Hand-over after the visit to the gift-shop chain

They want a wind-up toy robot that walks on two legs, as an impulse buy at the till for children of three and up. It has to work out of the box, with no battery. They plan 200,000 a year.

The look is fixed by their stylist: a retro robot with a domed head, ball ears and a square chest, glossy, with arms that needn't move. Face and dials are printed on later by their decorator.

**What it must do**
- On one full winding, walk at least 250 mm over a smooth table and keep going for at least 20 seconds.
- Take no more than two full strides a second (one stride is a step with each foot). Faster toys look frantic and fall over.
- Survive a child who goes on winding after it is full.

**What it must fit**
- Each toy stands in a cell of their counter display: 90 mm wide, 50 mm deep and 110 mm high. It must go in however its feet happen to stand.
- At most 40 g, because the filled display is posted as one parcel.

**What it must survive**
- A steady 70 N pull on the winding knob, outward, and on a foot, downward. Nothing may come off.
- A drop from 850 mm onto a hard floor, after which it still walks.
- The toy safety standards for ages three and up, in the shops' own test lab.
- Ordinary indoor use: dry rooms, some dust, no water.

**Money**
Factory cost, assembled and before printing and packing, must stay under 1.20 US dollars. The buyer said plainly that he will drop the item above that. Nobody will repair one, so spare parts aren't needed.

Choice of processes and suppliers is ours.

---

## What the numbers ask for

At the 40 g limit the toy weighs 0.39 N, and a drop from 850 mm brings 0.33 J. The 70 N pulls are about 180 times the weight, and a fall stopped within 1 mm averages 0.33/0.001 = 330 N, so these size the structure, while the weight sizes the clockwork. At 200,000 a year nearly everything can be moulded. At 1.20 dollars, every loose pin must justify itself.

## Choices of layout

| Question | Taken | Alternative, and why it loses |
|---|---|---|
| Moving a leg | An eccentric turns in the leg; a slot higher up slides on a fixed peg | A leg pinned at the hip and swung by a crank doesn't lift; it needs a second cam |
| Place of the motor | Between the legs, cams directly on its shaft | A motor higher up needs links and pins to each leg |
| Holding the pace | Rocking fork on a toothed wheel | The tips of a 10 mm fan move at only 0.9 m/s at 1,680 rpm, and their air drag takes far less than the several mW that must go |
| Overwinding | The spring's outer end slips | A fixed end passes the child's full effort to the hook |
| Body split | Front and rear | A left and right split puts a seam down the face |

## Standing on one foot

The motor case is 11 mm wide, so the legs' inner faces stand 5.6 mm either side of the middle. On one foot alone the toy would tip inward. Each foot therefore gets two inward rods, 2 mm thick and 8.9 mm long, which reach 3.3 mm past the middle. Extending the 5 mm high foot inward instead would make the feet collide, since the lift is only 2.7 mm. Rods abreast pass with 2.7 − 2 = 0.7 mm between them, slightly less as they swing.

The throw is 1.35 mm. The peg is 20 mm above the cam shaft and about 60.6 mm above the floor, so the sole swings 1.35 × 60.6/20 = 4.1 mm each way. That gives about 16 mm a stride without slip.

## A spring for six turns

Lifting 0.39 N on a 1.35 mm throw takes 0.53 N mm. With friction in eyes and journals I allow 0.9 N mm at the cam shaft, or 3.6 N mm at the drive gear through 4:1.

The strip is 0.1 × 3.5 mm and about 545 mm long, in a 14.2 mm cup.
- Wound tight at 1,400 MPa: 1,400 × 3.5 × 0.1²/6 = 8.2 N mm.
- Loss per turn: 2π × 206,000 × (3.5 × 0.1³/12)/545 = 0.7 N mm.
- After six turns: 8.2 − 4.2 = 4.0 N mm, which leaves 0.4 over 3.6 for gear and brake losses.

| Axis | Needed, N mm | Available, N mm, before gear and brake losses |
|---|---|---|
| Drive gear | 3.6 | 8.2 falling to 4.0 |
| Cam shaft | 0.9 | 2.05 falling to 1.0 |

Six turns make 24 strides. The margin at the end is thin, so eyes, slots, journals and teeth are greased. That it covers the losses isn't shown: they must be measured, and the spring strengthened if they are higher.

## Gears and pace

Module 0.4 wheels of 40:10, 36:9 and 28:8 give 1:4 to the cams and 1:56 to the escape wheel. At two strides a second that wheel turns at 1,680 rpm, and its ten teeth throw the weighted fork from side to side. Six turns must last 20 s, so the pace may average only 24/20 = 1.2 strides a second. The pace falls with the root of the inertia, so to come down from two a second the fork needs (2/1.2)² = 2.8 times its present inertia. That weight has to be worked out together with the fork's swing, the play of its pallets against the escape wheel, and the torque left after six turns. The fast arbors are moulded with their wheels and run in plain holes. Steel pins would add three pieces, so the cost aim rules them out.

## Winding one way

A pawl with two springy arms is pressed on the winding shaft and rides over eight catches in the drive gear's face. Released, it takes the gear along. Its hub is also the spring's arbor. The spring's tail stands in one of eight notches in the cup and jumps to the next when the coils are tight, at an estimated 9 to 15 N mm.

## Where 70 N goes

**Knob.** The pull passes through a press fit, the shaft's headed collar, the drive gear's sleeve and the case floor to gussets in the front shell. The collar bears on 2.5 mm² of acetal: 70/2.5 = 28 MPa. At its loosest the knob is 0.02 mm tight: about 27 MPa × 30 mm² × 0.2 friction = 160 N before creep.

**Foot.** The pull passes through leg, cam and cam shaft to the case. The shaft is 3.2 mm with a flat 1 mm from its axis. With the load 1 mm beyond the flat's step: 70 × 1/2.3 mm³ = 30 MPa. The round shaft sees slightly more in the middle of its bearing: 70 × 1.65/3.2 mm³ = 36 MPa. Gripped at mid-foot, the pull runs 7.7 mm outside the middle of the 6 × 2 mm leg blade: 70 × 7.7/4 mm³ = 135 MPa, and ABS yields at about 40. The blade must be thicker and its hip slot wider. Cam flanges hold the legs on, and ribs in the rear shell stand 0.6 mm outside the cams in case they creep.

## Pieces, materials and processes

| Pieces | Material | Process, and what it asks |
|---|---|---|
| Front and rear shells | ABS | Injection moulded; 1.05 mm walls, 1° draft on chest, hips and arms; leg slots and shaft notch open at the seam |
| Two legs, two feet | ABS | Injection moulded; the leg lies flat, and ABS bonds with solvent |
| Gear case, partition, spring case | ABS | Injection moulded; guide pegs, pins and latches included |
| Knob, pawl, fork, escape wheel, drive, output and intermediate gears, two cams | Acetal | Injection moulded; slides well on ABS and steel |
| Winding shaft | Bolt steel 23MnB4, nickel plated | Wire with a headed collar, knurled and hardened |
| Mainspring | Spring steel | Tempered strip, coiled |
| Two tapping screws, 2 × 8 | Steel | Bought |

One cam serves both sides, because the flats on the shaft's ends face opposite ways. There is no wiring.

## Putting it together

1. Press the pawl onto the shaft's collar and slide on the drive gear.
2. Lay the output gear, escape wheel, fork, intermediate gear and winder into the gear case.
3. Add the partition, push the coiled spring into its cup and latch on the spring case. The motor can now be tried alone.
4. Grease the bonded legs' eyes and slots and check them, hang the legs on their pegs, press on the cams with their bores and the shaft's flats dry, then the knob.
5. Lay the motor into one shell, close the other and drive two screws from the back.

Two screws open the body, but no service is planned.

## Check against the brief

| Target | Verdict |
|---|---|
| 90 mm wide | Met: 77.3 mm over knob and shoulder |
| 50 mm deep | Met: about 39 mm upright with the feet furthest apart, about 42 mm when the body leans on one foot |
| 110 mm high | Met: 100 mm with the body at its highest |
| 40 g | To be tested by weighing; estimate 30 to 35 g |
| 250 mm, 20 s | 20 s missed: at the two strides a second that the fork is laid out for, 24 strides last only 12 s, and the model still has the fork without the added weight; a trial must then show an average of 24/20 = 1.2 at most. Distance to be tested; estimate 290 mm, after slip |
| Two strides a second at most | To be tested; the fork's weight sets it |
| Winding past full | To be tested; slip torque depends on friction |
| 70 N on knob and foot | Foot missed when pulled off line, at 135 MPa in the 2 mm leg blade; to be tested with a thicker one. Knob to be tested, also after creep |
| 850 mm drop, safety standards | To be tested; a fall on the knob or a foot has to be worked out first |
| Dry rooms, some dust | Dust not shown: the leg slots are open and the eyes greased, so it needs a walk in dust |
| No battery | Met |
| 1.20 dollars | Not costed; the 22 pieces, their moulds and the assembly must be priced before tooling; moulded arbors and pegs, one cam for both sides and two screws serve it |

Weak spots still open:
- No clutch protects the gears when the knob is forced backward; the first gear pair bears about 100 N mm, and the pawl must be tried at that torque. If a child can turn harder, a clutch must be added.
- A rib on the left of each shell offsets the knob's weight, but it may still turn up to 2° a stride, which adds up to 48° over 24; the ribs must be trimmed to walking samples.

One more: with dry leg eyes the walk may end at 170 to 230 mm, short of the target. Greasing eyes and slots is therefore a checked part of step 4, with the cams' press fits kept dry; the distance must be tried again on a well-used toy.

design.py (build123d, millimetres) builds the pieces and their assembly, and ends with product, the parts list, where each made piece names the folder of its shop programs. Its other words: bodies: what moves as one, the first standing still; joins: how the copies of a body hold; joints: a tree, each at 0 in the pose drawn; holds_by: the pair that keeps a setting, or hand, or load; flexible: thin and springy; loops: pins that close a linkage; couples: gears, screws, belts and cables; followers: pushed along until they touch; springs: their two ends; order: each copy with the way it comes from, and how far; show: about six seconds of the product at work; along: threaded on before the wire is fixed; pushed: stays until it is moved on; limbs: a latch, tab or flap that bends as part of its piece; yearly: how many are made in a year; spec: the ratings, loads, sizes and flows of such a product; drives: what moves each axis; balances: it walks, flies, swims or balances; tolerances: datums, sizes and fits that matter, by piece.

FILE: design.py
"""Wind-up walking toy robot: two shells, a clockwork motor, and two legs on eccentric cams."""
import functools
import math

from build123d import *


# ---------------------------------------------------------------- body, split at the seam y = 0
height = 100
wall = 1.05
draft = 1
shut_draft = 3  # faces along which the mould's halves shut on each other
torso_w, torso_d, torso_z0, torso_z1, torso_corner, torso_edge = 49, 31, 25.5, 72.6, 4, 1.3
hip_w, hip_d, hip_z0, hip_corner, hip_edge = 40, 23.4, 20.5, 1.8, 1.5
strip_w, strip_h, strip_z, strip_rise, strip_corner, strip_edge = 44.6, 8, 31.5, 0.6, 2, 0.4
neck_d = 28
head_z0, head_edge, chin_slope = 76, 1.5, 3
head_arcs = ((21.5, 27), (13, 47), (35, 15))  # radius and angle of crown, brow and cheek
ear_d, ear_x, ear_z = 12.8, 16.5, 85.8
shoulder_d, shoulder_x, shoulder_z, shoulder_edge, shoulder_slope = 16.4, 31.9, 62.9, 1.6, 6
dome_d, dome_rise = 12, 2.5
arm_x, arm_d, arm_edge, wrist_r = 30.4, 8, 1.5, 7
elbow_x, elbow_d, elbow_z, elbow_h, elbow_corner, elbow_edge = 32.9, 11, 45.9, 7.3, 1.8, 1.5
hand_d, hand_x, hand_z, hand_depth, hand_edge = 9.6, 27.2, 30.7, 13, 2.8
notch_w, notch_h, notch_corner = 3.4, 2.9, 0.7  # where the winding shaft leaves the right hand
wrist_h = 4.4  # opening from the torso into each hand
least_round = 0.4
lip_t, lip_h, lip_play = 0.5, 0.8, 0.12  # locating lip of the rear shell
peg_d, peg_l, peg_play, socket_d = 2, 2.5, 0.15, 4
peg_places = [(side * x, z) for side in (1, -1) for x, z in ((17.5, ear_z), (26.5, shoulder_z))]
screw_d, screw_l, screw_head_d = 2, 8, 3.8  # tapping screws from the back
screw_places, screw_y = [(14, 55), (-14, 55)], -6
pilot_d, boss_d, screw_hole_d, well_d, tower_d = 1.6, 4, 2.3, 4.4, 6.4
rib_t, rib_draft, cradle_x, cradle_play, cradle_grip = 0.9, 0.5, 2.8, 0.15, 2.5
vee_y, vee_slope = 3.2, 25  # the cradle's seat under the motor's round end
cheek_y, cheek_top = -5.5, 48  # ribs that hold the motor sideways
buttress_y, buttress_l, buttress_top = -1.6, 15, 2  # gussets that take a pull or push on the knob
keeper_y, keeper_z = 3, (38, 46)  # ribs just outboard of the cams, which keep them on their shaft
trim_x, trim_y = 20.5, 0.5  # ribs on the left that offset the knob's weight, so that it walks straight
hip_slot_w, hip_slot_l = 3.4, 11.6

# ---------------------------------------------------------------- legs and feet
leg_x, leg_t, leg_w, leg_play, leg_edge = 5.6, 2, 6, 0.1, 0.4
knee_z, calf = 23, ((3, 21.5), (6.8, 24), (10.6, 30))  # the blade turns back toward its cam
throat_at, throat_r = (4.6, 30.4), 3  # where it passes round the winding shaft
mark_d, mark_z, mark_depth = 4.4, 16.8, 0.15
tiers = ((17.4, 31, 5, 4.2), (13.1, 19, 7.6, 1.6), (10.3, 11.8, 14.4, 2))  # width, length, height, edge radius
tier_corner = 0.3  # a tier's corners are so much rounder than its edges
tongue_t, tongue_h, tongue_play = 0.9, 1.4, 0.1  # locates the foot on the leg
rod_d, rod_l, rod_y, rod_tip = 2, 8.9, 13.4, 0.4
rod_z = rod_d / 2 + 0.02
lift = 2.7
throw = lift / 2
cam_d, cam_play, flange_d, flange_t, eye_d = 7.6, 0.2, 9.2, 0.9, 11.6
leg_pad, crown_w = 1.2, 7  # the pad thickens the knee; the crown holds the slot
guide_d, guide_rise, guide_play, guide_overrun = 3, 20, 0.2, 0.2  # a peg on each half of the motor case

# ---------------------------------------------------------------- knob and winding shaft
shaft_d, shaft_z = 1.5, 31.5
knob_x, knob_d, knob_l, knob_edge, knob_shoulder, collar_d, collar_l = -33, 7.4, 7.8, 1, 0.8, 5.5, 2.1
knob_ribs, knob_groove_d, knob_groove_depth = 30, 0.5, 0.18
knob_grip, knob_bite, pawl_bite, cam_bite = 7, 0.08, 0.08, 0.09  # bores are so much under their shafts
mould_band, wire_band = 0.035, 0.025  # plus or minus, on the moulded and the steel faces of these press fits
bead_d, bead_t, bead_edge, shaft_tip = 2.6, 0.5, 0.1, 0.5  # the shaft's headed collar, and how far its end stands out of the case
lead_in, least_lead, gate_room = 0.3, 0.2, 0.5  # gate_room keeps a gate's scar clear of what runs past it

# ---------------------------------------------------------------- motor
# Its pieces lie along Z (the robot's x); X points to the robot's back and Y up, from the winding shaft.
module, pressure_angle, backlash = 0.4, 20, 0.06
# Shift, addendum and dedendum in modules; the contact ratio stays over 1.1 with all the journals' play taken up.
wheel_form, pinion_form = (-0.45, 1.15, 1.15), (0.5, 0.8, 1.35)
drive_teeth, output_teeth, middle_teeth, escape_pinion = 40, (10, 36), (9, 28), 8
output_angle, middle_angle, escape_angle, fork_angle = 65, 135, 45, 135  # from axis to axis
face, drive_face, drive_web = 1.1, 1.9, 0.8  # the first mesh bears 100 N mm from a knob that is forced backward
gear_gap, wheel_gap, end_play, journal_play = 0.2, 0.5, 0.1, 0.1  # wheel_gap parts wheels that overlap
journal_d, thrust_d, bearing_d, bearing_h = 1.4, 2.4, 3.4, 0.7  # the fast arbors and their bosses
cam_shaft_d, key_flat = 3.2, 1  # each end has a flat, so far from the axis
hub_d, sleeve_d, thrust_boss_d, clearance = 4, 3.2, 2.8, 0.4  # clearance: round a shaft that only passes through
ratchet_teeth, ratchet_root_r, ratchet_tip_r = 8, 6.2, 5.85
pawl_hub_d, pawl_t, pawl_h, pawl_root_r, spoke_w, pawl_flex = 5.6, 0.9, 1, 5.3, 2, 5
pawl_angles = (62, 38, -45)  # of an arm's spoke, root and tip
snail_root, snail_angle = 0.2, 95  # the hook's seat in the pawl's hub, and where its ramp runs out
escape_teeth, escape_tip_r, escape_root_r, escape_land = 10, 3.4, 2.3, 3  # land in degrees
fork_reach, fork_swing, anchor_r = 5, 10, (4.1, 5.2)
pallet_angle, pallet_r, pallet_wedge, pallet_tip = 45, 2.95, 37, 0.15
bob_d, bob_arm, bob_reach, bob_angle = 4, 1.4, 4.4, 45  # the fork's weight keeps the pace under two cam turns a second
spring_t, spring_w, spring_bend, spring_gap = 0.1, 3.5, 0.5, 0.02
hook_angle, hook_l, tail_angle, tail_l = 120, 0.2, 70, 0.2  # the strip's inner and outer end
spring_turns = 17.5  # as it lies half wound
spring_modulus, spring_stress = 206e3, 1400  # MPa; the stress is that of the strip wound tight
chamber_d, cup_d = 14.2, 17  # inside and outside of the partition's cup
detents, detent_depth, detent_undercut, detent_edge = 8, 0.6, 10, 0.25  # the tail's notches in the cup
detent_angles = (-2.6, -8, -20)  # of a notch's catch, the end of its floor and of its ramp
case_w, case_wall, case_r, case_top, case_corner, case_slope, wheel_room = 11, 1.1, 9.7, 31, 2, 45, 0.4
partition_t = 1
case_pin_d, case_pin_l, case_boss_d, case_pin_play, low_pin_y = 1.4, 3, 3.6, 0.1, 0.6
latch_w, latch_t, latch_barb, latch_land, latch_nose = 2.6, 1.1, 0.45, 0.3, 1.2
latch_room, latch_slack, latch_y = 0.6, 0.1, (8.3, 21)


def polar(r, angle, about=(0, 0)):
    return (about[0] + r * math.cos(math.radians(angle)), about[1] + r * math.sin(math.radians(angle)))


def slope(angle):
    return math.tan(math.radians(angle))


output_at = polar(module * (drive_teeth + output_teeth[0]) / 2, output_angle)
middle_at = polar(module * (output_teeth[1] + middle_teeth[0]) / 2, middle_angle, output_at)
escape_at = polar(module * (middle_teeth[1] + escape_pinion) / 2, escape_angle, middle_at)
fork_at = polar(fork_reach, fork_angle, escape_at)
guide_at = (output_at[0], output_at[1] + guide_rise)
gear_floor, spring_floor = -case_w / 2 + case_wall, case_w / 2 - case_wall
spring_z = spring_floor - spring_w - 2 * end_play
partition_z = spring_z - partition_t
low_z = gear_floor + gear_gap  # underside of output wheel, escape wheel and fork
mid_z = low_z + face + wheel_gap  # of the drive wheel
gears_top = mid_z + drive_face
top_z = gears_top - face  # of the intermediate wheel
pawl_z = mid_z + drive_web + gear_gap
pinion_top = bead_z = gears_top + end_play
arbor_end = spring_floor - end_play - gate_room
arbor_top = spring_z + bearing_h
fast_arbors = (middle_at, escape_at, fork_at)
case_front = -case_r
case_back = output_at[0] + module * (output_teeth[1] / 2 + sum(wheel_form[:2])) + wheel_room + case_wall
pin_inset = case_boss_d / 2 + 0.2
case_pins = [(case_back - pin_inset, low_pin_y), (case_front + pin_inset, case_top - pin_inset)]
latches = [Location((case_front, latch_y[0], 0), 180), Location((case_back, latch_y[1], 0), 0)]  # X points outward
catch_z = gear_floor + latch_nose - case_wall / 2
hook_z, latch_x, latch_reach = catch_z - latch_slack, -case_wall - 0.05, case_wall + latch_t + latch_barb + 0.3
coil_r = pawl_hub_d / 2 + spring_gap + spring_t / 2
hook_centre = (coil_r - spring_bend, 0)
cam_x = case_w / 2 + end_play
cam_t = leg_x + leg_t + leg_play - cam_x
cam_shaft_end = cam_x + cam_t + flange_t
guide_end = leg_x + leg_t + lead_in
shaft_ends = (knob_x - knob_grip, case_w / 2 + shaft_tip)
eye_at = (output_at[0], shaft_z + output_at[1] - throw)  # on the leg, from the middle of its sole
on_bottom = (Align.CENTER, Align.CENTER, Align.MIN)


# ================================================================ shells
def pad(w, h, corner, depth, edge, at, inset):
    """A drafted block that rises from the seam, with a rounded top edge; without a corner it is a disc."""
    with BuildPart() as block:
        with BuildSketch(Plane.XZ):
            with Locations(at):
                if corner:
                    RectangleRounded(w - 2 * inset, h - 2 * inset, max(corner - inset, 2 * least_round))
                else:
                    Circle(w / 2 - inset)
        extrude(amount=depth - inset, taper=draft)
        fillet(block.faces().sort_by(Axis.Y)[0].edges(), max(edge - inset, least_round))
    return block.part


def head_form(inset):
    """Dome and neck, turned about the upright axis."""
    with BuildPart() as head:
        with BuildSketch(Plane.XZ) as profile:
            with BuildLine():
                at, way = Vector(0, height - inset), Vector(1, 0)
                for radius, angle in head_arcs:
                    arc = JernArc(at, way, radius - inset, -angle)
                    at, way = arc @ 1, arc % 1
                neck_r, chin_z, foot_z = neck_d / 2 - inset, head_z0 + inset, torso_z1 - 3 * wall
                rim = at + way * ((chin_z + (at.X - neck_r) * slope(chin_slope) - at.Y) / way.Y)
                Polyline(at, rim, (neck_r, chin_z), (neck_r, foot_z), (0, foot_z), (0, height - inset))
            make_face()
            fillet(profile.vertices().sort_by(Axis.X)[-1], max(head_edge - inset, least_round))
        revolve(axis=Axis.Z, revolution_arc=-180)
    return head.part


def ear_form(inset):
    with BuildPart() as ear:
        with BuildSketch():
            with BuildLine():
                arc = CenterArc((0, 0), ear_d / 2 - inset, 0, 180)
                Line(arc @ 1, arc @ 0)
            make_face()
        revolve(axis=Axis.X)
        split(bisect_by=Plane.XZ)
    return ear.part


def shoulder_form(inset):
    """One drum across the body, with a low dome on each end."""
    r, dome_r, end = shoulder_d / 2 - inset, dome_d / 2 - inset / 3, shoulder_x - inset
    rim = end - (r - dome_r) * slope(shoulder_slope)
    with BuildPart() as drum:
        with BuildSketch() as profile:
            with BuildLine():
                Polyline((-end, dome_r), (-rim, r), (rim, r), (end, dome_r))
                for side in (1, -1):
                    TangentArc((side * (end + dome_rise), 0), (side * end, dome_r), tangent=(0, 1))
                Line((-end - dome_rise, 0), (end + dome_rise, 0))
            make_face()
            fillet(profile.vertices().group_by(Axis.Y)[-1], max(shoulder_edge - inset, least_round))
        revolve(axis=Axis.X)
        split(bisect_by=Plane.XZ)
    return drum.part


@functools.cache
def body_form(inset=0):
    """The half of the body ahead of the seam, solid, and smaller all round by inset."""
    with BuildPart() as form:
        add(pad(torso_w, torso_z1 - torso_z0, torso_corner, torso_d / 2, torso_edge, (0, (torso_z0 + torso_z1) / 2), inset))
        add(pad(hip_w, 2 * (torso_z0 - hip_z0), hip_corner, hip_d / 2, hip_edge, (0, torso_z0), inset))
        add(head_form(inset))
        with Locations((ear_x, 0, ear_z), (-ear_x, 0, ear_z)):
            add(ear_form(inset))
        with Locations((0, 0, shoulder_z)):
            add(shoulder_form(inset))
        add(pad(2 * arm_x, shoulder_z - hand_z, wrist_r, arm_d / 2, arm_edge, (0, (shoulder_z + hand_z) / 2), inset))
        add(pad(2 * elbow_x, elbow_h, elbow_corner, elbow_d / 2, elbow_edge, (0, elbow_z), inset))
        for side in (1, -1):
            add(pad(hand_d, hand_d, 0, hand_depth / 2, hand_edge, (side * hand_x, hand_z), inset))
        if inset:
            add(pad(2 * (hand_x + wall), wrist_h + 2 * wall, elbow_corner, hand_depth / 2 - wall / 2, arm_edge, (0, hand_z), inset))
    return form.part


def strip_form(inset=0):
    """The raised strip low on the chest."""
    with BuildPart() as strip:
        with Locations((0, -torso_d / 2 + 2 * wall, 0)):
            add(pad(strip_w, strip_h, strip_corner, 2 * wall + strip_rise, strip_edge, (0, strip_z), inset))
    return strip.part


def seam_face(inset):
    return body_form(inset).faces().filter_by(Plane.XZ).sort_by(Axis.Y)[-1]


def rib(x, corners, lead=0):
    """A rib that runs front to back on the given (y, z) outline; it thickens away from the seam, and its edge may have a lead-in."""
    far = max((y for y, _ in corners), key=abs)
    near = min((y for y, _ in corners), key=abs)
    root = rib_t / 2 + abs(far - near) * slope(rib_draft)
    flank = [(rib_t / 2 - lead, near), (rib_t / 2, near + math.copysign(2 * lead_in, far)), (root, far)]
    with BuildPart() as web:
        with BuildSketch(Plane.YZ.offset(x)):
            Polygon(*corners, align=None)
        extrude(amount=2 * rib_t, both=True)
        with BuildSketch():
            flank = flank if lead else flank[::2]
            Polygon(*[(x - u, y) for u, y in flank], *[(x + u, y) for u, y in flank[::-1]], align=None)
        extrude(amount=height, both=True, mode=Mode.INTERSECT)
    return web.part


def upright_rib(x, y, z0, z1, lead=0):
    """A plain rib from y to the wall on that side."""
    far = math.copysign(torso_d / 2 - wall / 2, y)
    lean = abs(far - y) * slope(draft)
    return rib(x, [(y, z0), (y, z1), (far, z1 + lean), (far, z0 - lean)], lead)


def cradle(x, seat):
    """A rib round the motor's edge at y = seat: a vee under its round end, and a lip with a lead-in over its top."""
    side, top = math.copysign(1, seat), shaft_z + case_top + cradle_play
    vee = [(y, shaft_z - (case_r + cradle_play) / math.cos(math.radians(vee_slope)) + y * slope(vee_slope)) for y in (vee_y, abs(seat))]
    lip_z = top + (abs(seat) - vee_y) * slope(rib_draft)
    corners = [(vee_y, hip_z0), *vee, (abs(seat), top), (vee_y + 2 * lead_in, lip_z), (vee_y, lip_z + lead_in), (vee_y, top + cradle_grip),
               (torso_d / 2, top + 2 * cradle_grip), (torso_d / 2, hip_z0)]
    return rib(x, [(side * y, z) for y, z in corners])


def buttress(side):
    """A level gusset on the chest wall, whose upright edge backs the motor beside the winding shaft."""
    x, foot_y = case_w / 2 + cradle_play, -torso_d / 2 - strip_rise + wall / 2
    lean = (buttress_y - foot_y) * slope(rib_draft)
    with BuildPart() as web:
        with BuildSketch(Plane.XY.offset(shaft_z)):
            corners = ((x, foot_y), (x + buttress_l, foot_y), (x + lean + buttress_top, buttress_y),
                       (x + lean + lead_in, buttress_y), (x + lean, buttress_y - 2 * lead_in))
            Polygon(*[(side * u, v) for u, v in corners], align=None)
        extrude(amount=2 * rib_t, both=True)
        with BuildSketch(Plane.YZ):
            Polygon(*[(y, shaft_z + k * t) for y, k, t in ((buttress_y, -1, rib_t / 2), (buttress_y, 1, rib_t / 2),
                                                           (foot_y, 1, rib_t / 2 + lean), (foot_y, -1, rib_t / 2 + lean))], align=None)
        extrude(amount=torso_w, both=True, mode=Mode.INTERSECT)
    return web.part


def post(at, y, d, length):
    """A drafted boss that is d across at y and widens over length (negative: toward the front)."""
    with BuildPart() as boss:
        with Locations(Plane((at[0], y, at[1]), z_dir=(0, math.copysign(1, length), 0))):
            Cone(d / 2, d / 2 + abs(length) * slope(rib_draft), abs(length), align=on_bottom)
    return boss.part


def opening_outlines():
    """The shaft's notch and the two slots for the legs, as they lie in the seam."""
    with BuildSketch() as outlines:
        with Locations((-hand_x - hand_d / 2, shaft_z)):
            Rectangle(hand_d / 2, notch_h)
        with Locations(*[(side * (leg_x + leg_t / 2), hip_z0 + wall / 2) for side in (1, -1)]):
            Rectangle(hip_slot_w, 3 * wall)
    return Plane.XZ * outlines.sketch


def openings(side):
    """Those openings in the rim of the front (-1) or rear (1) shell."""
    notch, *slots = opening_outlines().faces().sort_by(Axis.X)
    with BuildPart() as cuts:
        extrude(notch, amount=notch_w / 2, dir=(0, -1, 0), taper=shut_draft)
        fillet(cuts.edges().filter_by(Axis.X).group_by(Axis.Y)[0], notch_corner)
        extrude(slots, amount=hip_slot_l / 2, dir=(0, -1, 0), taper=shut_draft)
        if side > 0:
            mirror(about=Plane.XZ, mode=Mode.REPLACE)
    return cuts.part


def cored_hole(at, y, d, depth):
    """A drafted hole that is d across at y, and runs on toward the front."""
    return post(at, y - depth, d - 2 * depth * slope(rib_draft), 2 * depth)


def make_front_shell():
    strip_top = strip_z + strip_h / 2
    with BuildPart() as room:
        add(body_form(wall))
        add(strip_form(wall))
        for side in (1, -1):
            add(cradle(side * cradle_x, case_front - cradle_play), mode=Mode.SUBTRACT)
            add(upright_rib(side * (case_w / 2 + cradle_play + rib_t / 2 + 0.05), cheek_y, strip_top, cheek_top, lead_in), mode=Mode.SUBTRACT)
            add(buttress(side), mode=Mode.SUBTRACT)
        add(upright_rib(trim_x, -trim_y, strip_top, torso_z1), mode=Mode.SUBTRACT)
        for at in screw_places:
            add(post(at, screw_y, boss_d, -torso_d / 2) - cored_hole(at, screw_y, pilot_d, torso_d / 2), mode=Mode.SUBTRACT)
        for at in peg_places:
            socket = post(at, -lip_h - 0.2, socket_d, -shoulder_d / 2)
            add(socket - cored_hole(at, -lip_h - peg_l, peg_d + peg_play, shoulder_d / 2), mode=Mode.SUBTRACT)
    with BuildPart() as shell:
        add(body_form())
        add(strip_form())
        add(room.part, mode=Mode.SUBTRACT)
        extrude(seam_face(wall - lip_t - lip_play), amount=lip_h + 0.1, dir=(0, -1, 0), mode=Mode.SUBTRACT)
        add(openings(-1), mode=Mode.SUBTRACT)
        with Locations(*[Plane((x, screw_y, z), z_dir=(0, -1, 0)) for x, z in screw_places]):
            Cone(screw_d / 2 + 0.1, pilot_d / 2 - 0.1, 0.6, align=on_bottom, mode=Mode.SUBTRACT)
    return shell.part


def screw_well(at):
    """The deep counterbore that takes a screw's head."""
    return post(at, screw_y + wall, well_d, torso_d / 2 - screw_y)


def make_rear_shell():
    inner = torso_d / 2 - wall / 2
    with BuildPart() as room:
        add(mirror(body_form(wall), Plane.XZ, mode=Mode.PRIVATE))
        for side in (1, -1):
            add(cradle(side * cradle_x, case_back + cradle_play), mode=Mode.SUBTRACT)
            add(upright_rib(side * (cam_shaft_end + end_play + gate_room + rib_t / 2), keeper_y, *keeper_z, lead_in), mode=Mode.SUBTRACT)
        add(upright_rib(trim_x, trim_y, torso_z0, torso_z1), mode=Mode.SUBTRACT)
        for at in peg_places:
            add(post(at, 0, peg_d, shoulder_d / 2), mode=Mode.SUBTRACT)
    with BuildPart() as shell:
        add(mirror(body_form(), Plane.XZ, mode=Mode.PRIVATE))
        add(room.part, mode=Mode.SUBTRACT)
        extrude(seam_face(wall - lip_t) - seam_face(wall) - opening_outlines(), amount=lip_h, dir=(0, -1, 0))
        add(openings(1), mode=Mode.SUBTRACT)
        with Locations(*[Plane((x, 0, z), z_dir=(0, -1, 0)) for x, z in peg_places]):
            Cylinder(peg_d / 2, lip_h + peg_l - 0.4, align=on_bottom)
            with Locations((0, 0, lip_h + peg_l - 0.4)):
                Cone(peg_d / 2, peg_d / 2 - 0.3, 0.4, align=on_bottom)
        for at in screw_places:
            add(post(at, screw_y, tower_d, inner - screw_y))
            add(screw_well(at), mode=Mode.SUBTRACT)
        with Locations(*[Plane((x, screw_y, z), z_dir=(0, 1, 0)) for x, z in screw_places]):
            Cylinder(screw_hole_d / 2, wall, align=on_bottom, mode=Mode.SUBTRACT)
    return shell.part


# ================================================================ legs and feet
@functools.cache
def foot_form(inset=0):
    """The three tiers, solid, both ways from the leg's inner face at x = 0."""
    with BuildPart() as form:
        for w, length, h, edge in tiers:
            with BuildPart() as tier:
                with BuildSketch():
                    RectangleRounded(2 * (w - inset), length - 2 * inset, max(edge - inset, least_round) + tier_corner)
                extrude(amount=h - inset, taper=draft)
                fillet(tier.faces().sort_by(Axis.Z)[-1].edges(), max(edge - inset, least_round))
    return form.part


def foot_section(inset):
    """The foot's stepped outline, laid on the XY plane."""
    return Plane.YZ.to_local_coords(section(foot_form(inset), Plane.YZ, mode=Mode.PRIVATE))


def foot_seam():
    """The leaning plane in which the foot is bonded to the leg."""
    return Plane((leg_t, 0, tiers[-1][2]), x_dir=(0, 1, 0), z_dir=(1, 0, -slope(shut_draft)))


def make_left_foot():
    """Hollow, open below and toward the leg."""
    with BuildPart() as foot:
        add(foot_form())
        add(foot_form(wall), mode=Mode.SUBTRACT)
        split(bisect_by=foot_seam())
    return foot.part


def make_right_foot():
    with BuildPart() as foot:
        add(make_left_foot())
        mirror(about=Plane.YZ, mode=Mode.REPLACE)
    return foot.part


slot_at = (eye_at[0], eye_at[1] + guide_rise)


def leg_outline():
    """The blade, its knee, the eye, and the arm that tapers up to the guide slot."""
    crown_at = (slot_at[0], slot_at[1] + throw)
    taper = math.degrees(math.asin((eye_d - crown_w) / 2 / (guide_rise + throw)))
    with BuildSketch() as outline:
        Polygon((-leg_w / 2, tiers[1][2]), (leg_w / 2, tiers[1][2]), *calf, polar(eye_d / 2, taper, eye_at), polar(eye_d / 2, -135, eye_at),
                throat_at, (-leg_w / 2, knee_z), align=None)
        Polygon(polar(eye_d / 2, taper, eye_at), polar(crown_w / 2, taper, crown_at), polar(crown_w / 2, 180 - taper, crown_at),
                polar(eye_d / 2, 180 - taper, eye_at), align=None)
        for at, d in ((eye_at, eye_d), (crown_at, crown_w)):
            with Locations(at):
                Circle(d / 2)
        fillet(outline.vertices().sort_by_distance((*throat_at, 0))[0], throat_r)
    return outline.sketch


def leg_holes(wider=0):
    """The eye for the cam and the slot for the guide peg."""
    with BuildSketch() as holes:
        with Locations(eye_at):
            Circle((cam_d + cam_play + wider) / 2)
        with Locations(slot_at):
            SlotCenterToCenter(lift + 2 * guide_overrun, guide_d + guide_play + wider, rotation=90)
    return holes.sketch


def make_left_leg():
    """Blade and inner wall of the foot, lying flat: X to the back, Y up, Z outward from its inner face."""
    wall_outline, tongue = foot_section(0), foot_section(wall + tongue_play) - foot_section(wall + tongue_play + tongue_t)
    with BuildPart() as leg:
        with BuildSketch():
            add(wall_outline)
            add(leg_outline())
        extrude(amount=leg_t)
        fillet(leg.faces().sort_by(Axis.Z)[0].edges(), leg_edge)
        split(bisect_by=Plane(Plane.YZ.location.inverse() * foot_seam().location), keep=Keep.BOTTOM)
        with BuildSketch(Plane.XY.offset(leg_t)):  # the pad, from the hip's floor to under the cam's flange
            add(leg_outline())
            Rectangle(torso_d, 2 * (eye_at[1] - flange_d / 2 - clearance), mode=Mode.INTERSECT)
            Rectangle(torso_d, 2 * (hip_z0 + wall + 2 * clearance), mode=Mode.SUBTRACT)
        extrude(amount=leg_pad)
        extrude(leg_holes(), amount=leg_t, mode=Mode.SUBTRACT)
        with Locations((0, mark_z)):
            Cylinder(mark_d / 2, mark_depth, align=on_bottom, mode=Mode.SUBTRACT)
        with BuildSketch(Plane.XY.offset(leg_t / 2)):
            add(tongue)
            with Locations((0, 0)):
                Rectangle(tiers[0][1], 2 * least_round, mode=Mode.SUBTRACT)
        extrude(amount=leg_t / 2 + tongue_h)
        with BuildPart(mode=Mode.PRIVATE) as rod:
            with BuildSketch(Plane.XY.offset(leg_t / 2)):
                Circle(rod_d / 2)
            extrude(amount=-rod_l - leg_t / 2, taper=rib_draft)
            fillet(rod.edges().sort_by(Axis.Z)[0], rod_tip)
        with Locations((rod_y, rod_z), (-rod_y, rod_z)):
            add(rod.part)
    return leg.part


def make_right_leg():
    with BuildPart() as leg:
        add(make_left_leg())
        mirror(about=Plane.XY, mode=Mode.REPLACE)
    return leg.part


# ================================================================ knob, shaft and spring
def make_knob():
    """Along Z from its collar, which faces the hand."""
    with BuildPart() as knob:
        with BuildSketch(Plane.XZ) as profile:
            r, end = knob_d / 2, collar_l + knob_l
            Polygon((0, 0), (collar_d / 2, 0), (collar_d / 2, collar_l), (r, collar_l), (r - knob_l * slope(rib_draft), end), (0, end), align=None)
            fillet(profile.vertices().sort_by(Axis.X)[-1], knob_shoulder)
            fillet(profile.vertices().group_by(Axis.Y)[-1].sort_by(Axis.X)[-1], knob_edge)
            fillet(profile.vertices().group_by(Axis.Y)[0].sort_by(Axis.X)[-1], least_round)
        revolve(axis=Axis.Z)
        with PolarLocations(knob_d / 2 - knob_groove_depth + knob_groove_d / 2, knob_ribs):
            with Locations(Location((0, 0, collar_l + knob_edge), (0, -rib_draft, 0))):
                Cylinder(knob_groove_d / 2, knob_l, align=on_bottom, mode=Mode.SUBTRACT)
        add(bore(shaft_d - knob_bite, 0, knob_grip), mode=Mode.SUBTRACT)
    return knob.part


def make_winding_shaft():
    """Hardened wire. The pawl is pressed down onto its collar, which also takes a pull on the knob.

    It is knurled under the knob and the pawl; the knurls are drawn plain
    """
    with BuildPart() as shaft:
        add(spindle(shaft_d, *shaft_ends, lead_in))
        add(spindle(bead_d, bead_z, bead_z + bead_t, bead_edge))
    return shaft.part


def spring_coils():
    """The radius of each half turn, from the arbor out to the cup's wall."""
    halves, last = round(2 * spring_turns), (chamber_d - spring_t) / 2 - 2 * spring_gap
    ends = [coil_r, coil_r, *[coil_r + (last - coil_r) * k / halves for k in range(2, halves + 1)]]
    return [(a + b) / 2 for a, b in zip(ends, ends[1:])]


def hook_tip(side=0):
    """The inner end of the strip, or of a line so far outside it."""
    return polar(hook_l, hook_angle + 90, polar(spring_bend + side, hook_angle, hook_centre))


def make_mainspring():
    """Its first coil grips the arbor and holds the hook in its seat. Run down, and when it is put in, its coils rest against the cup's wall.

    The tail stands in a notch of the cup. Once the coils are tight it is drawn out and drops into the next one,
    at 9 to 15 N mm for a friction of 0.15 to 0.5, so the spring can't be overwound.
    It is drawn half wound, as in walking, with its coils evenly spread
    """
    with BuildPart() as spring:
        with BuildSketch():
            with BuildLine():
                ends = []
                for side in (spring_t / 2, -spring_t / 2):
                    run = Line(hook_tip(side), polar(spring_bend + side, hook_angle, hook_centre))
                    start = run @ 0
                    run = JernArc(run @ 1, run % 1, spring_bend + side, -hook_angle)
                    for radius in spring_coils():
                        run = JernArc(run @ 1, run % 1, radius + side, -180)
                    run = JernArc(run @ 1, run % 1, spring_bend - side, tail_angle)
                    run = Line(run @ 1, run @ 1 + (run % 1) * tail_l)
                    ends.append((start, run @ 1))
                for a, b in zip(*ends):
                    Line(a, b)
            make_face()
        extrude(amount=spring_w)
    return spring.part


# ================================================================ gear train
def teeth(count, z0, z1, toward):
    """Involute teeth from z0 to z1. A wheel has a tooth toward its pinion, a pinion a gap toward its wheel."""
    pinion = count < 17
    (x, addendum, dedendum), alpha = pinion_form if pinion else wheel_form, math.radians(pressure_angle)
    pitch_r = module * count / 2
    base_r, root_r, tip_r = pitch_r * math.cos(alpha), pitch_r + module * (x - dedendum), pitch_r + module * (x + addendum)
    thick = module * (math.pi / 2 + 2 * x * math.tan(alpha)) - backlash / 2

    def half_angle(r):
        roll = math.acos(min(base_r / r, 1))
        return math.degrees(thick / (2 * pitch_r) + math.tan(alpha) - alpha - math.tan(roll) + roll)

    foot_r = max(base_r, root_r + module / 4)
    radii = [foot_r + (tip_r - foot_r) * t for t in (0, 0.1, 0.3, 0.6, 1)]
    with BuildPart() as gear:
        with BuildSketch(Plane.XY.offset(z0)):
            with BuildLine():
                for k in range(count):
                    at = toward + (k + pinion / 2) * 360 / count
                    for side in (1, -1):
                        Spline([polar(r, at + side * half_angle(r)) for r in radii])
                    CenterArc((0, 0), tip_r, at - half_angle(tip_r), 2 * half_angle(tip_r))
                    ThreePointArc(polar(foot_r, at + half_angle(foot_r)), polar(root_r, at + 180 / count),
                                  polar(foot_r, at + 360 / count - half_angle(foot_r)))
            make_face()
        extrude(amount=z1 - z0)
    return gear.part


def spindle(d, z0, z1, tip=0):
    """A round length on the Z axis, with a lead-in on both ends if tip is given."""
    with BuildPart() as round_bar:
        with Locations((0, 0, z0)):
            Cylinder(d / 2, z1 - z0, align=on_bottom)
        if tip:
            chamfer(round_bar.edges().filter_by(GeomType.CIRCLE), tip)
    return round_bar.part


def bore(d, mouth, end, lead=lead_in):
    """A hole on the Z axis, with a lead-in at its mouth."""
    way = math.copysign(lead, end - mouth)
    with BuildPart() as hole:
        with BuildSketch(Plane.XZ):
            Polygon((0, mouth), (d / 2 + lead, mouth), (d / 2, mouth + way), (d / 2, end), (0, end), align=None)
        revolve(axis=Axis.Z)
    return hole.part


def arbor():
    """Journals in the gear case and the partition, with a thrust shoulder at each."""
    with BuildPart() as pivots:
        add(spindle(journal_d, -case_w / 2 + end_play, gear_floor + face, least_lead))
        add(spindle(journal_d, partition_z - face, arbor_top, lead_in))
        add(spindle(thrust_d, gear_floor + end_play, partition_z - end_play))
    return pivots.part


def make_drive_gear():
    """Its sleeve runs on the winding shaft, between the case's floor and the collar; the catches in its face take the pawl's arms one way."""
    with BuildPart() as gear:
        add(teeth(drive_teeth, mid_z, gears_top, output_angle))
        with BuildSketch(Plane.XY.offset(mid_z + drive_web)):
            with BuildLine():
                step = 360 / ratchet_teeth
                for k in range(ratchet_teeth):
                    at = pawl_angles[2] + k * step
                    Line(polar(ratchet_tip_r, at), polar(ratchet_root_r, at))
                    ThreePointArc(polar(ratchet_root_r, at), polar((ratchet_root_r + ratchet_tip_r) / 2 + 0.05, at + step / 2),
                                  polar(ratchet_tip_r, at + step))
            make_face()
        extrude(amount=drive_face, mode=Mode.SUBTRACT)
        add(spindle(sleeve_d, gear_floor + end_play, gears_top, least_lead))
        add(spindle(shaft_d + journal_play, -case_w, case_w), mode=Mode.SUBTRACT)
    return gear.part


pawl_tip_r = ratchet_root_r - 0.02
pawl_root = polar(pawl_root_r - pawl_t / 3, pawl_angles[1])


def make_pawl():
    """Two springy arms that ride over the catches while the knob is wound; its hub is the spring's arbor.

    The spring's hook lies under an overhanging nose. Turned backward, the snail lifts the hook out, and it drops in again.
    """
    root, tip = pawl_angles[0], pawl_angles[2] + 0.3
    outer = [(pawl_root_r, root), ((pawl_root_r + pawl_tip_r) / 2 - 0.05, (root + tip) / 2), (pawl_tip_r, tip)]
    inside = -spring_t / 2 - 2 * spring_gap
    with BuildPart() as pawl:
        with BuildSketch(Plane.XY.offset(pawl_z)):
            for turn in (0, 180):
                with BuildLine():
                    back = ThreePointArc([polar(r, a + turn) for r, a in outer])
                    belly = ThreePointArc([polar(r - pawl_t, a + turn) for r, a in outer])
                    Line(back @ 0, belly @ 0)
                    Line(back @ 1, belly @ 1)
                make_face()
            SlotOverall(2 * pawl_root_r + 0.1, spoke_w, rotation=root)
            Circle(pawl_hub_d / 2)
        extrude(amount=pawl_h)
        add(spindle(pawl_hub_d, pawl_z, arbor_end, lead_in))
        with BuildSketch(Plane.XY.offset(spring_z)):
            with BuildLine():
                nose = CenterArc(hook_centre, spring_bend + inside, 0, hook_angle)
                seat = Line(nose @ 1, hook_tip(inside))
                throat = JernArc(seat @ 1, seat % 1, snail_root, -hook_angle)
                snail = TangentArc(throat @ 1, polar(pawl_hub_d / 2 + spring_gap, snail_angle), tangent=throat % 1)
                Polyline(snail @ 1, (0, pawl_hub_d), (pawl_hub_d, pawl_hub_d), (pawl_hub_d, 0), nose @ 0)
            make_face()
        extrude(amount=case_w, mode=Mode.SUBTRACT)
        add(spindle(sleeve_d + clearance, pawl_z, bead_z + bead_t), mode=Mode.SUBTRACT)
        add(bore(shaft_d - pawl_bite, bead_z + bead_t, case_w, least_lead), mode=Mode.SUBTRACT)
    return pawl.part


def make_output_gear():
    """One with the cam shaft. The flats on its ends face opposite ways, and each cam stops on the step of its flat."""
    with BuildPart() as gear:
        add(teeth(output_teeth[1], low_z, low_z + face, middle_angle))
        add(teeth(output_teeth[0], low_z + face, pinion_top, output_angle + 180))
        add(spindle(hub_d, gear_floor + end_play, low_z))
        add(spindle(cam_shaft_d, -cam_shaft_end, cam_shaft_end, lead_in))
        with Locations((0, 0, pinion_top)):
            Cone(cam_shaft_d / 2 + (spring_floor - pinion_top) * slope(rib_draft), cam_shaft_d / 2, spring_floor - pinion_top, align=on_bottom)
        with Locations(*[Location((0, -side * key_flat, side * cam_x), (90 - side * 90, 0, 0)) for side in (1, -1)]):
            Box(hub_d, hub_d, case_w, align=(Align.CENTER, Align.MAX, Align.MIN), mode=Mode.SUBTRACT)
    return gear.part


def make_middle_gear():
    with BuildPart() as gear:
        add(teeth(middle_teeth[0], low_z, top_z, middle_angle + 180))
        add(teeth(middle_teeth[1], top_z, gears_top, escape_angle))
        add(arbor())
    return gear.part


def make_escape_wheel():
    step = 360 / escape_teeth
    corners = ((escape_tip_r, -escape_land / 2), (escape_tip_r, escape_land / 2),
               (escape_root_r, step / 2 - escape_land), (escape_root_r, step / 2 + escape_land))
    with BuildPart() as wheel:
        with BuildSketch(Plane.XY.offset(low_z)):
            Polygon(*[polar(r, fork_angle + k * step + a) for k in range(escape_teeth) for r, a in corners], align=None)
        extrude(amount=face)
        add(teeth(escape_pinion, low_z + face, pinion_top, escape_angle + 180))
        add(arbor())
    return wheel.part


def make_fork():
    """An anchor that the escape wheel, at -X, throws from pallet to pallet; its weight sets the pace."""
    wheel, (inner, outer) = (-fork_reach, 0), anchor_r
    half = math.degrees((inner - pallet_r) * slope(pallet_wedge) / inner)
    with BuildPart() as fork:
        with BuildSketch(Plane.XY.offset(low_z)) as outline:
            with BuildLine():
                CenterArc(wheel, outer, -pallet_angle - half, 2 * (pallet_angle + half))
                CenterArc(wheel, inner, -pallet_angle + half, 2 * (pallet_angle - half))
                for side in (1, -1):
                    Polyline([polar(r, side * (pallet_angle + a), wheel) for r, a in ((inner, -half), (pallet_r, 0), (inner, half), (outer, half))])
            make_face()
            fillet(outline.vertices().sort_by_distance((*wheel, 0))[:2], pallet_tip)
            with Locations(polar(bob_reach / 2, bob_angle)):
                Rectangle(bob_reach, bob_arm, rotation=bob_angle)
            with Locations(polar(bob_reach, bob_angle)):
                Circle(bob_d / 2)
        extrude(amount=face)
        add(arbor())
    return fork.part


def make_cam():
    """About the cam shaft, with its throw along +Y. It goes through the leg's eye onto the shaft's flat, and its flange keeps the leg on."""
    with BuildPart() as cam:
        with Locations((0, throw)):
            add(spindle(cam_d, 0, cam_t + flange_t, lead_in))
            add(spindle(flange_d, cam_t, cam_t + flange_t))
        with BuildSketch():
            Circle((cam_shaft_d - cam_bite) / 2)
            with Locations((0, cam_bite / 2 - key_flat)):
                Rectangle(cam_d, cam_d, align=(Align.CENTER, Align.MAX), mode=Mode.SUBTRACT)
        extrude(amount=cam_t + flange_t, mode=Mode.SUBTRACT)
        chamfer(cam.faces().sort_by(Axis.Z)[0].inner_wires()[0].edges(), least_lead)
    return cam.part


# ================================================================ motor case
def case_outline(inset=0):
    """Square at the top, round under the drive wheel, and cut away at the back to clear the step of the hip."""
    r, back, top = case_r - inset, case_back - inset, case_top - inset
    with BuildSketch() as outline:
        with BuildLine():
            end = CenterArc((0, 0), r, 180, 90 + case_slope) @ 1
            Polyline(end, (back, end.Y + (back - end.X) * slope(case_slope)), (back, top), (-r, top), (-r, 0))
        make_face()
        fillet(outline.vertices().group_by(Axis.Y)[-1] + outline.vertices().group_by(Axis.X)[-1].sort_by(Axis.Y)[:1], case_corner - inset)
    return outline.sketch


def case_half(rim, side, holes):
    """A tray from its rim to its floor on that side, with sockets for the partition's pins, a leg's guide peg, and bearings (place, shaft)."""
    floor, outside = side * spring_floor, side * case_w / 2
    with BuildPart() as case:
        with BuildSketch(Plane.XY.offset(rim)):
            add(case_outline())
        extrude(amount=outside - rim, taper=rib_draft)
        with BuildPart(mode=Mode.SUBTRACT) as room:
            with BuildSketch(Plane.XY.offset(rim)):
                add(case_outline(case_wall))
            extrude(amount=floor - rim, taper=rib_draft)
            fillet(room.faces().sort_by(Axis.Z)[-(side > 0)].edges(), least_lead)
        with Locations(*[Plane((*at, floor), z_dir=(0, 0, -side)) for at in case_pins]):
            Cone(case_boss_d / 2 + 0.05, case_boss_d / 2, abs(floor - rim), align=on_bottom)
        with Locations(*case_pins):
            add(bore(case_pin_d + case_pin_play, rim, floor), mode=Mode.SUBTRACT)
        with Locations(guide_at):
            add(spindle(guide_d, *sorted((floor, side * guide_end)), lead_in))
        for at, d in holes:
            with Locations(at):
                add(bore(d + journal_play, floor, outside, least_lead), mode=Mode.SUBTRACT)
    return case.part


main_shafts = [((0, 0), shaft_d), (output_at, cam_shaft_d)]


def make_gear_case():
    with BuildPart() as case:
        add(case_half(partition_z, -1, main_shafts + [(at, journal_d) for at in fast_arbors]))
        add(catch_windows(), mode=Mode.SUBTRACT)
    return case.part


def catch_windows():
    """Open to the outside of the floor; each latch hooks under the wall that bridges one."""
    with BuildPart() as windows:
        with BuildSketch(Plane.XY.offset(-case_w / 2)):
            add(latch_gaps(latch_reach))
        extrude(amount=catch_z + case_w / 2, taper=shut_draft)
    return windows.part


def latch_gaps(reach, wider=0):
    """Room round the latches, in from the case's outline."""
    with BuildSketch() as gaps:
        with Locations(*latches):
            Rectangle(2 * reach, latch_w + 2 * (latch_room + wider))
    return gaps.sketch


def latch_ways():
    """Gaps in the spring case's wall and floor, outside the latches and down to their barbs."""
    lean = (case_w / 2 - hook_z) * slope(shut_draft)
    with BuildPart() as ways:
        with BuildSketch(Plane.XY.offset(case_w / 2)):
            add(latch_gaps(lean - latch_x, lean))
        extrude(amount=hook_z - case_w / 2, taper=shut_draft)
    return ways.part


def chamber_outline(wider=0):
    """The inside of the cup. Each notch has a catch, slightly undercut, against the spring's pull, and a ramp behind it."""
    r, step = chamber_d / 2 + wider, 360 / detents
    catch, floor, ramp = detent_angles
    catch += math.degrees(wider / r)
    heel = catch + math.degrees(detent_depth * slope(detent_undercut) / r)
    with BuildSketch() as chamber:
        with BuildLine():
            for k in range(detents):
                at = k * step
                Polyline([polar(r + depth, at + a) for depth, a in ((0, ramp), (detent_depth, floor), (detent_depth, heel), (0, catch))])
                CenterArc((0, 0), r, at + catch, step + ramp - catch)
        make_face()
        fillet([chamber.vertices().sort_by_distance((*polar(r, k * step + catch), 0))[0] for k in range(detents)], detent_edge)
    return chamber.sketch


partition_holes = [((0, 0), pawl_hub_d + clearance), (output_at, cam_shaft_d + clearance), *[(at, journal_d + journal_play) for at in fast_arbors]]


def make_partition():
    """Its pins find the gear case before the journals find their holes. The spring is wound into its cup, which then holds it."""
    cup_top = spring_floor - end_play
    cup_h, lean = cup_top - spring_z, (cup_top - spring_z) * slope(rib_draft)
    with BuildPart() as plate:
        with BuildSketch(Plane.XY.offset(partition_z)):
            add(case_outline())
            add(latch_gaps(latch_reach), mode=Mode.SUBTRACT)
        extrude(amount=partition_t)
        with BuildPart() as cup:
            with BuildSketch(Plane.XZ):
                r, wall_r = chamber_d / 2, cup_d / 2
                Polygon((0, spring_z), (wall_r, spring_z), (wall_r - lean, cup_top - lead_in), (wall_r - lean - lead_in, cup_top),
                        (r + lead_in, cup_top), (r - lead_in, cup_top - 2 * lead_in), (0, cup_top - 2 * lead_in), align=None)
            revolve(axis=Axis.Z)
            for z, wider in ((spring_z, 0), (cup_top, lean)):
                with BuildSketch(Plane.XY.offset(z)):
                    add(chamber_outline(wider))
            loft(ruled=True, mode=Mode.SUBTRACT)
            with Locations((*output_at, spring_z)):
                Cone((cam_shaft_d + clearance) / 2, (cam_shaft_d + clearance) / 2 + lean, cup_h, align=on_bottom, mode=Mode.SUBTRACT)
        with Locations(*fast_arbors):
            add(spindle(bearing_d, spring_z, arbor_top))
        with Locations(*case_pins):
            add(spindle(case_pin_d, partition_z - case_pin_l, spring_z + case_pin_l, lead_in))
        for at, d in partition_holes:
            with Locations(at):
                add(bore(d, partition_z, arbor_top), mode=Mode.SUBTRACT)
    return plate.part


def make_spring_case():
    """The boss for the pawl's end stands inside the circle that the spring's hook runs round."""
    lean = (case_w / 2 - hook_z) * slope(shut_draft)
    with BuildPart() as case:
        add(case_half(spring_z, 1, main_shafts))
        add(spindle(thrust_boss_d, arbor_end + end_play, spring_floor + least_lead))
        add(bore(shaft_d + journal_play, arbor_end + end_play, case_w / 2, least_lead), mode=Mode.SUBTRACT)
        add(latch_ways(), mode=Mode.SUBTRACT)
        with BuildPart(mode=Mode.PRIVATE) as latch:
            with BuildSketch(Plane.XZ):
                x, tip_z = latch_x, hook_z - latch_nose
                Polygon((x - lean, case_w / 2), (x - lean - latch_t, case_w / 2), (x - latch_t, tip_z), (x - 0.15, tip_z),
                        (x + latch_barb, hook_z - latch_land), (x + latch_barb, hook_z), (x, hook_z), align=None)
            extrude(amount=latch_w, both=True)
            with BuildSketch(Plane.XY.offset(case_w / 2)):
                Rectangle(case_w, latch_w)
            extrude(amount=-case_w, taper=draft, mode=Mode.INTERSECT)
        with Locations(*latches):
            add(latch.part)
    return case.part


# ================================================================ bought
def make_screw():
    with BuildPart() as screw:
        with BuildSketch(Plane.XZ):
            Polygon((0, -screw_l), (0.2, -screw_l), (screw_d / 2, 1.6 - screw_l), (screw_d / 2, 0),
                    (screw_head_d / 2, 0), (screw_head_d / 2, 0.96), (1.3, 1.66), (0, 1.66), align=None)
        revolve(axis=Axis.Z)
        with BuildSketch(Plane.XY.offset(1.66)):
            Rectangle(2, 0.45)
            Rectangle(0.45, 2)
        extrude(amount=-1, mode=Mode.SUBTRACT)
    return screw.part


def in_motor(at=(0, 0), x=0):
    """The place of a piece whose Z lies across the robot, at (X, Y) from the winding shaft."""
    return Location(Plane((x, at[0], shaft_z + at[1]), x_dir=(0, 1, 0), z_dir=(1, 0, 0)))


def point(at=(0, 0), x=0):
    return [x, at[0], shaft_z + at[1]]

if __name__ == "__main__":
    cam, screw = make_cam(), make_screw()
    assembly = Compound(children=[
        Location() * make_front_shell(),  # Front shell-1
        Location() * make_rear_shell(),  # Rear shell-1
        *[Location((x, screw_y + wall, z), (-90, 0, 0)) * screw for x, z in screw_places],  # Shell screw
        in_motor() * make_gear_case(),  # Gear case-1
        in_motor() * make_partition(),  # Partition-1
        in_motor() * make_spring_case(),  # Spring case-1
        in_motor(x=spring_z + end_play) * make_mainspring(),  # Mainspring-1
        in_motor() * make_winding_shaft(),  # Winding shaft-1
        in_motor(x=knob_x) * Rot(180, 0, 0) * make_knob(),  # Knob-1
        in_motor() * make_pawl(),  # Pawl-1
        in_motor() * make_drive_gear(),  # Drive gear-1
        in_motor(output_at) * make_output_gear(),  # Output gear-1
        in_motor(middle_at) * make_middle_gear(),  # Intermediate gear-1
        in_motor(escape_at) * make_escape_wheel(),  # Escape wheel-1
        in_motor(fork_at) * Rot(0, 0, fork_angle) * make_fork(),  # Fork-1
        in_motor(output_at, cam_x) * cam,  # Cam-1
        in_motor(output_at, -cam_x) * Rot(180, 0, 0) * cam,  # Cam-2
        in_motor((0, lift - shaft_z), leg_x) * make_left_leg(),  # Left leg-1
        in_motor((0, -shaft_z), -leg_x) * make_right_leg(),  # Right leg-1
        Location((leg_x, 0, lift)) * make_left_foot(),  # Left foot-1
        Location((-leg_x, 0, 0)) * make_right_foot(),  # Right foot-1
    ])

blue, white, across = "#1e9fdc plastic", "white plastic", [1, 0, 0]
spring_x = spring_z + end_play + spring_w / 2
spring_l = math.pi * sum(spring_coils())
spring_torque = round(spring_stress * spring_w * spring_t**2 / 6, 1)  # N mm, wound tight
tight_r, open_r = [math.sqrt(d**2 / 4 + side * spring_l * spring_t / math.pi) for d, side in ((pawl_hub_d, 1), (chamber_d, -1))]
wind_turns = (tight_r + open_r - (pawl_hub_d + chamber_d) / 2) / spring_t - 1  # from run down to tight; one turn leads from arbor to wall
tail_at = polar(chamber_d / 2 + detent_depth / 2, 180 + 1.5 * detent_angles[0])
stall_torque = 0.9  # N mm at the cam shaft, to lift the body onto one foot against the friction of eye and journals
mean_torque = round((spring_torque + stall_torque * drive_teeth / output_teeth[0]) / 2, 1)
product = {
    "name": "Wind-up walking toy robot",
    "yearly": 200000,
    "pieces": {
        "Front shell": {"folder": "front_shell", "material": "ABS", "finish": blue},
        "Rear shell": {"folder": "rear_shell", "material": "ABS", "finish": blue},
        "Left leg": {"folder": "left_leg", "material": "ABS", "finish": blue},
        "Right leg": {"folder": "right_leg", "material": "ABS", "finish": blue},
        "Left foot": {"folder": "left_foot", "material": "ABS", "finish": blue},
        "Right foot": {"folder": "right_foot", "material": "ABS", "finish": blue},
        "Knob": {"folder": "knob", "material": "acetal (POM)", "finish": white},
        "Winding shaft": {"folder": "winding_shaft", "material": "bolt steel 23MnB4", "finish": "nickel"},
        "Mainspring": {"folder": "mainspring", "material": "spring steel", "finish": "steel", "flexible": True},
        "Gear case": {"folder": "gear_case", "material": "ABS", "finish": "#e6e2d3 plastic"},
        "Partition": {"folder": "partition", "material": "ABS", "finish": "#e6e2d3 plastic"},
        "Spring case": {"folder": "spring_case", "material": "ABS", "finish": "#e6e2d3 plastic"},
        "Pawl": {"folder": "pawl", "material": "acetal (POM)", "finish": white},
        "Drive gear": {"folder": "drive_gear", "material": "acetal (POM)", "finish": white},
        "Output gear": {"folder": "output_gear", "material": "acetal (POM)", "finish": white},
        "Intermediate gear": {"folder": "intermediate_gear", "material": "acetal (POM)", "finish": white},
        "Escape wheel": {"folder": "escape_wheel", "material": "acetal (POM)", "finish": white},
        "Fork": {"folder": "fork", "material": "acetal (POM)", "finish": white},
        "Cam": {"folder": "cam", "material": "acetal (POM)", "finish": white},
        "Shell screw": {"bought": f"TAPPING {screw_d}x{screw_l}"},
    },
    "bodies": {
        # The spring's inner end turns with the winder
        "body": ["Front shell-1", "Rear shell-1", "Gear case-1", "Partition-1", "Spring case-1", "Mainspring-1"],
        "drive gear": ["Drive gear-1"],
        "winder": ["Winding shaft-1", "Knob-1", "Pawl-1"],
        "cam shaft": ["Output gear-1", "Cam-1", "Cam-2"],
        "intermediate gear": ["Intermediate gear-1"],
        "escape wheel": ["Escape wheel-1"],
        "fork": ["Fork-1"],
        "left leg": ["Left leg-1", "Left foot-1"],
        "right leg": ["Right leg-1", "Right foot-1"],
    },
    "joins": [
        # Knob and pawl sit on knurls, the cams on flats.
        ["Knob-1", "Winding shaft-1", "press"],
        ["Pawl-1", "Winding shaft-1", "press"],
        ["Cam-1", "Output gear-1", "press"],
        ["Cam-2", "Output gear-1", "press"],
        ["Spring case-1", "Gear case-1", "snap"],
        ["Left foot-1", "Left leg-1", "glue"],
        ["Right foot-1", "Right leg-1", "glue"],
    ],
    "tolerances": {
        name: {"features": [{"at": [d / 2, 0, z], "size": [-band, band]} for z in places]}
        for name, d, band, places in (
            ("Winding shaft", shaft_d, wire_band, (knob_x - knob_grip / 2, spring_x)),
            ("Knob", shaft_d - knob_bite, mould_band, (knob_grip / 2,)),
            ("Pawl", shaft_d - pawl_bite, mould_band, (spring_x,)),
            ("Output gear", cam_shaft_d, mould_band, (-cam_x - cam_t / 2, cam_x + cam_t / 2)),
            ("Cam", cam_shaft_d - cam_bite, mould_band, (cam_t / 2,)),
        )
    },
    "joints": [
        # Silicone grease goes on the journals, the teeth and the spring's coils, and in each leg's eye and slot; the press fits stay dry.
        # The knob winds the spring by wind_turns; beyond that the spring's tail slips, so neither joint has an end.
        {"name": "run", "type": "hinge", "on": "body", "moves": "drive gear", "at": point(x=gear_floor), "axis": [-1, 0, 0]},
        {"name": "wind", "type": "hinge", "on": "drive gear", "moves": "winder", "at": point(x=mid_z), "axis": across,
         "holds_by": ["Pawl-1", "Drive gear-1"]},
        {"name": "cam shaft", "type": "hinge", "on": "body", "moves": "cam shaft", "at": point(output_at), "axis": across},
        {"name": "intermediate gear", "type": "hinge", "on": "body", "moves": "intermediate gear", "at": point(middle_at, mid_z), "axis": across},
        {"name": "escape wheel", "type": "hinge", "on": "body", "moves": "escape wheel", "at": point(escape_at, mid_z), "axis": across},
        {"name": "fork", "type": "hinge", "on": "body", "moves": "fork", "at": point(fork_at, mid_z), "axis": across,
         "range": [-fork_swing, fork_swing]},
        {"name": "left leg", "type": "hinge", "on": "cam shaft", "moves": "left leg",
         "at": point(polar(throw, 90, output_at), leg_x + leg_t / 2), "axis": across},
        {"name": "right leg", "type": "hinge", "on": "cam shaft", "moves": "right leg",
         "at": point(polar(throw, -90, output_at), -leg_x - leg_t / 2), "axis": across},
    ],
    "loops": [
        {"between": ["left leg", "body"], "type": "slot", "at": point(guide_at, leg_x + leg_t / 2), "axis": across, "along": [0, 0, 1]},
        {"between": ["right leg", "body"], "type": "slot", "at": point(guide_at, -leg_x - leg_t / 2), "axis": across, "along": [0, 0, 1]},
    ],
    "couples": [
        {"follows": "cam shaft", "drive": "run", "ratio": drive_teeth / output_teeth[0], "between": ["Output gear-1", "Drive gear-1"]},
        {"follows": "intermediate gear", "drive": "cam shaft", "ratio": -output_teeth[1] / middle_teeth[0],
         "between": ["Intermediate gear-1", "Output gear-1"]},
        {"follows": "escape wheel", "drive": "intermediate gear", "ratio": -middle_teeth[1] / escape_pinion,
         "between": ["Escape wheel-1", "Intermediate gear-1"]},
    ],
    "limbs": [
        {"name": name, "of": "Pawl-1",
         "box": [[pick(side * (pawl_hub_d / 2 + 0.1), side * case_r), pick(side * pawl_root[1], -side * case_r),
                  pick(pawl_z - gear_gap, partition_z)] for pick in (min, max)],
         "at": point([side * v for v in pawl_root], pawl_z + pawl_h / 2), "axis": [-1, 0, 0], "range": [0, pawl_flex]}
        for name, side in (("rear pawl arm", 1), ("front pawl arm", -1))
    ],
    "followers": [
        {"joint": "fork", "between": ["Fork-1", "Escape wheel-1"], "pushed": True},
        {"joint": "rear pawl arm", "between": ["rear pawl arm", "Drive gear-1"], "toward": -1},
        {"joint": "front pawl arm", "between": ["front pawl arm", "Drive gear-1"], "toward": -1},
    ],
    "springs": [{"copy": "Mainspring-1", "from": ["body", point(tail_at, spring_x)], "to": ["winder", point(hook_tip(), spring_x)]}],
    # The motor is the clockwork itself: the spring drives the gear through the pawl, and the fork sets its speed
    "drives": [{"joint": "run", "by": ["Mainspring-1", "Drive gear-1"],
                "rated": mean_torque / 1000, "peak": spring_torque / 1000, "speed": 180, "brake": False}],
    "balances": True,
    "order": [
        {"group": "winder", "steps": [{"put": ["Winding shaft-1"]}, {"put": ["Pawl-1"], "from": across, "travel": 10},
                                      {"put": ["Drive gear-1"], "from": [-1, 0, 0], "travel": 45}]},
        {"group": "left leg", "steps": [{"put": ["Left leg-1"]}, {"put": ["Left foot-1"], "from": across, "travel": 10}]},
        {"group": "right leg", "steps": [{"put": ["Right leg-1"]}, {"put": ["Right foot-1"], "from": [-1, 0, 0], "travel": 10}]},
        {"put": ["Gear case-1"]},
        {"put": ["Output gear-1"], "from": across, "travel": 15},
        {"put": ["Escape wheel-1"], "from": across, "travel": 15},
        {"put": ["Fork-1"], "from": across, "travel": 15},
        {"put": ["Intermediate gear-1"], "from": across, "travel": 15},
        {"put": ["@winder"], "from": across, "travel": 55},
        {"put": ["Partition-1"], "from": across, "travel": 15},
        {"put": ["Mainspring-1"], "from": across, "travel": 15},  # pushed out of its winding sleeve into the cup
        {"put": ["Spring case-1"], "from": across, "travel": 15},
        {"put": ["@left leg"], "from": across, "travel": 20},
        {"put": ["Cam-1"], "from": across, "travel": 10},
        {"put": ["@right leg"], "from": [-1, 0, 0], "travel": 50},
        {"put": ["Cam-2"], "from": [-1, 0, 0], "travel": 40},
        {"put": ["Knob-1"], "from": [-1, 0, 0], "travel": 15},
        {"put": ["Front shell-1"], "from": [0, -1, 0], "travel": 30},
        {"put": ["Rear shell-1"], "from": [0, 1, 0], "travel": 30},
        {"put": ["Shell screw-1", "Shell screw-2"], "from": [0, 1, 0], "travel": 35},
    ],
    "show": [{"move": {"wind": 720}, "seconds": 2}, {"move": {"run": 720}, "seconds": 4, "steady": True}],
    "spec": {
        "grams": 30,
        "size": [77, None, height], "use": "toy", "drop_mm": 850,
        "work": [{"drive": "run", "by": "spring", "out": "cam shaft", "travel": 360 * drive_teeth / output_teeth[0],
                  "newtons": stall_torque, "rated": mean_torque}],
        "loads": [{"on": "Knob-1", "newtons": 70, "way": [-1, 0, 0]}, {"on": "Right foot-1", "newtons": 70, "way": [0, 0, -1]}],
    },
}
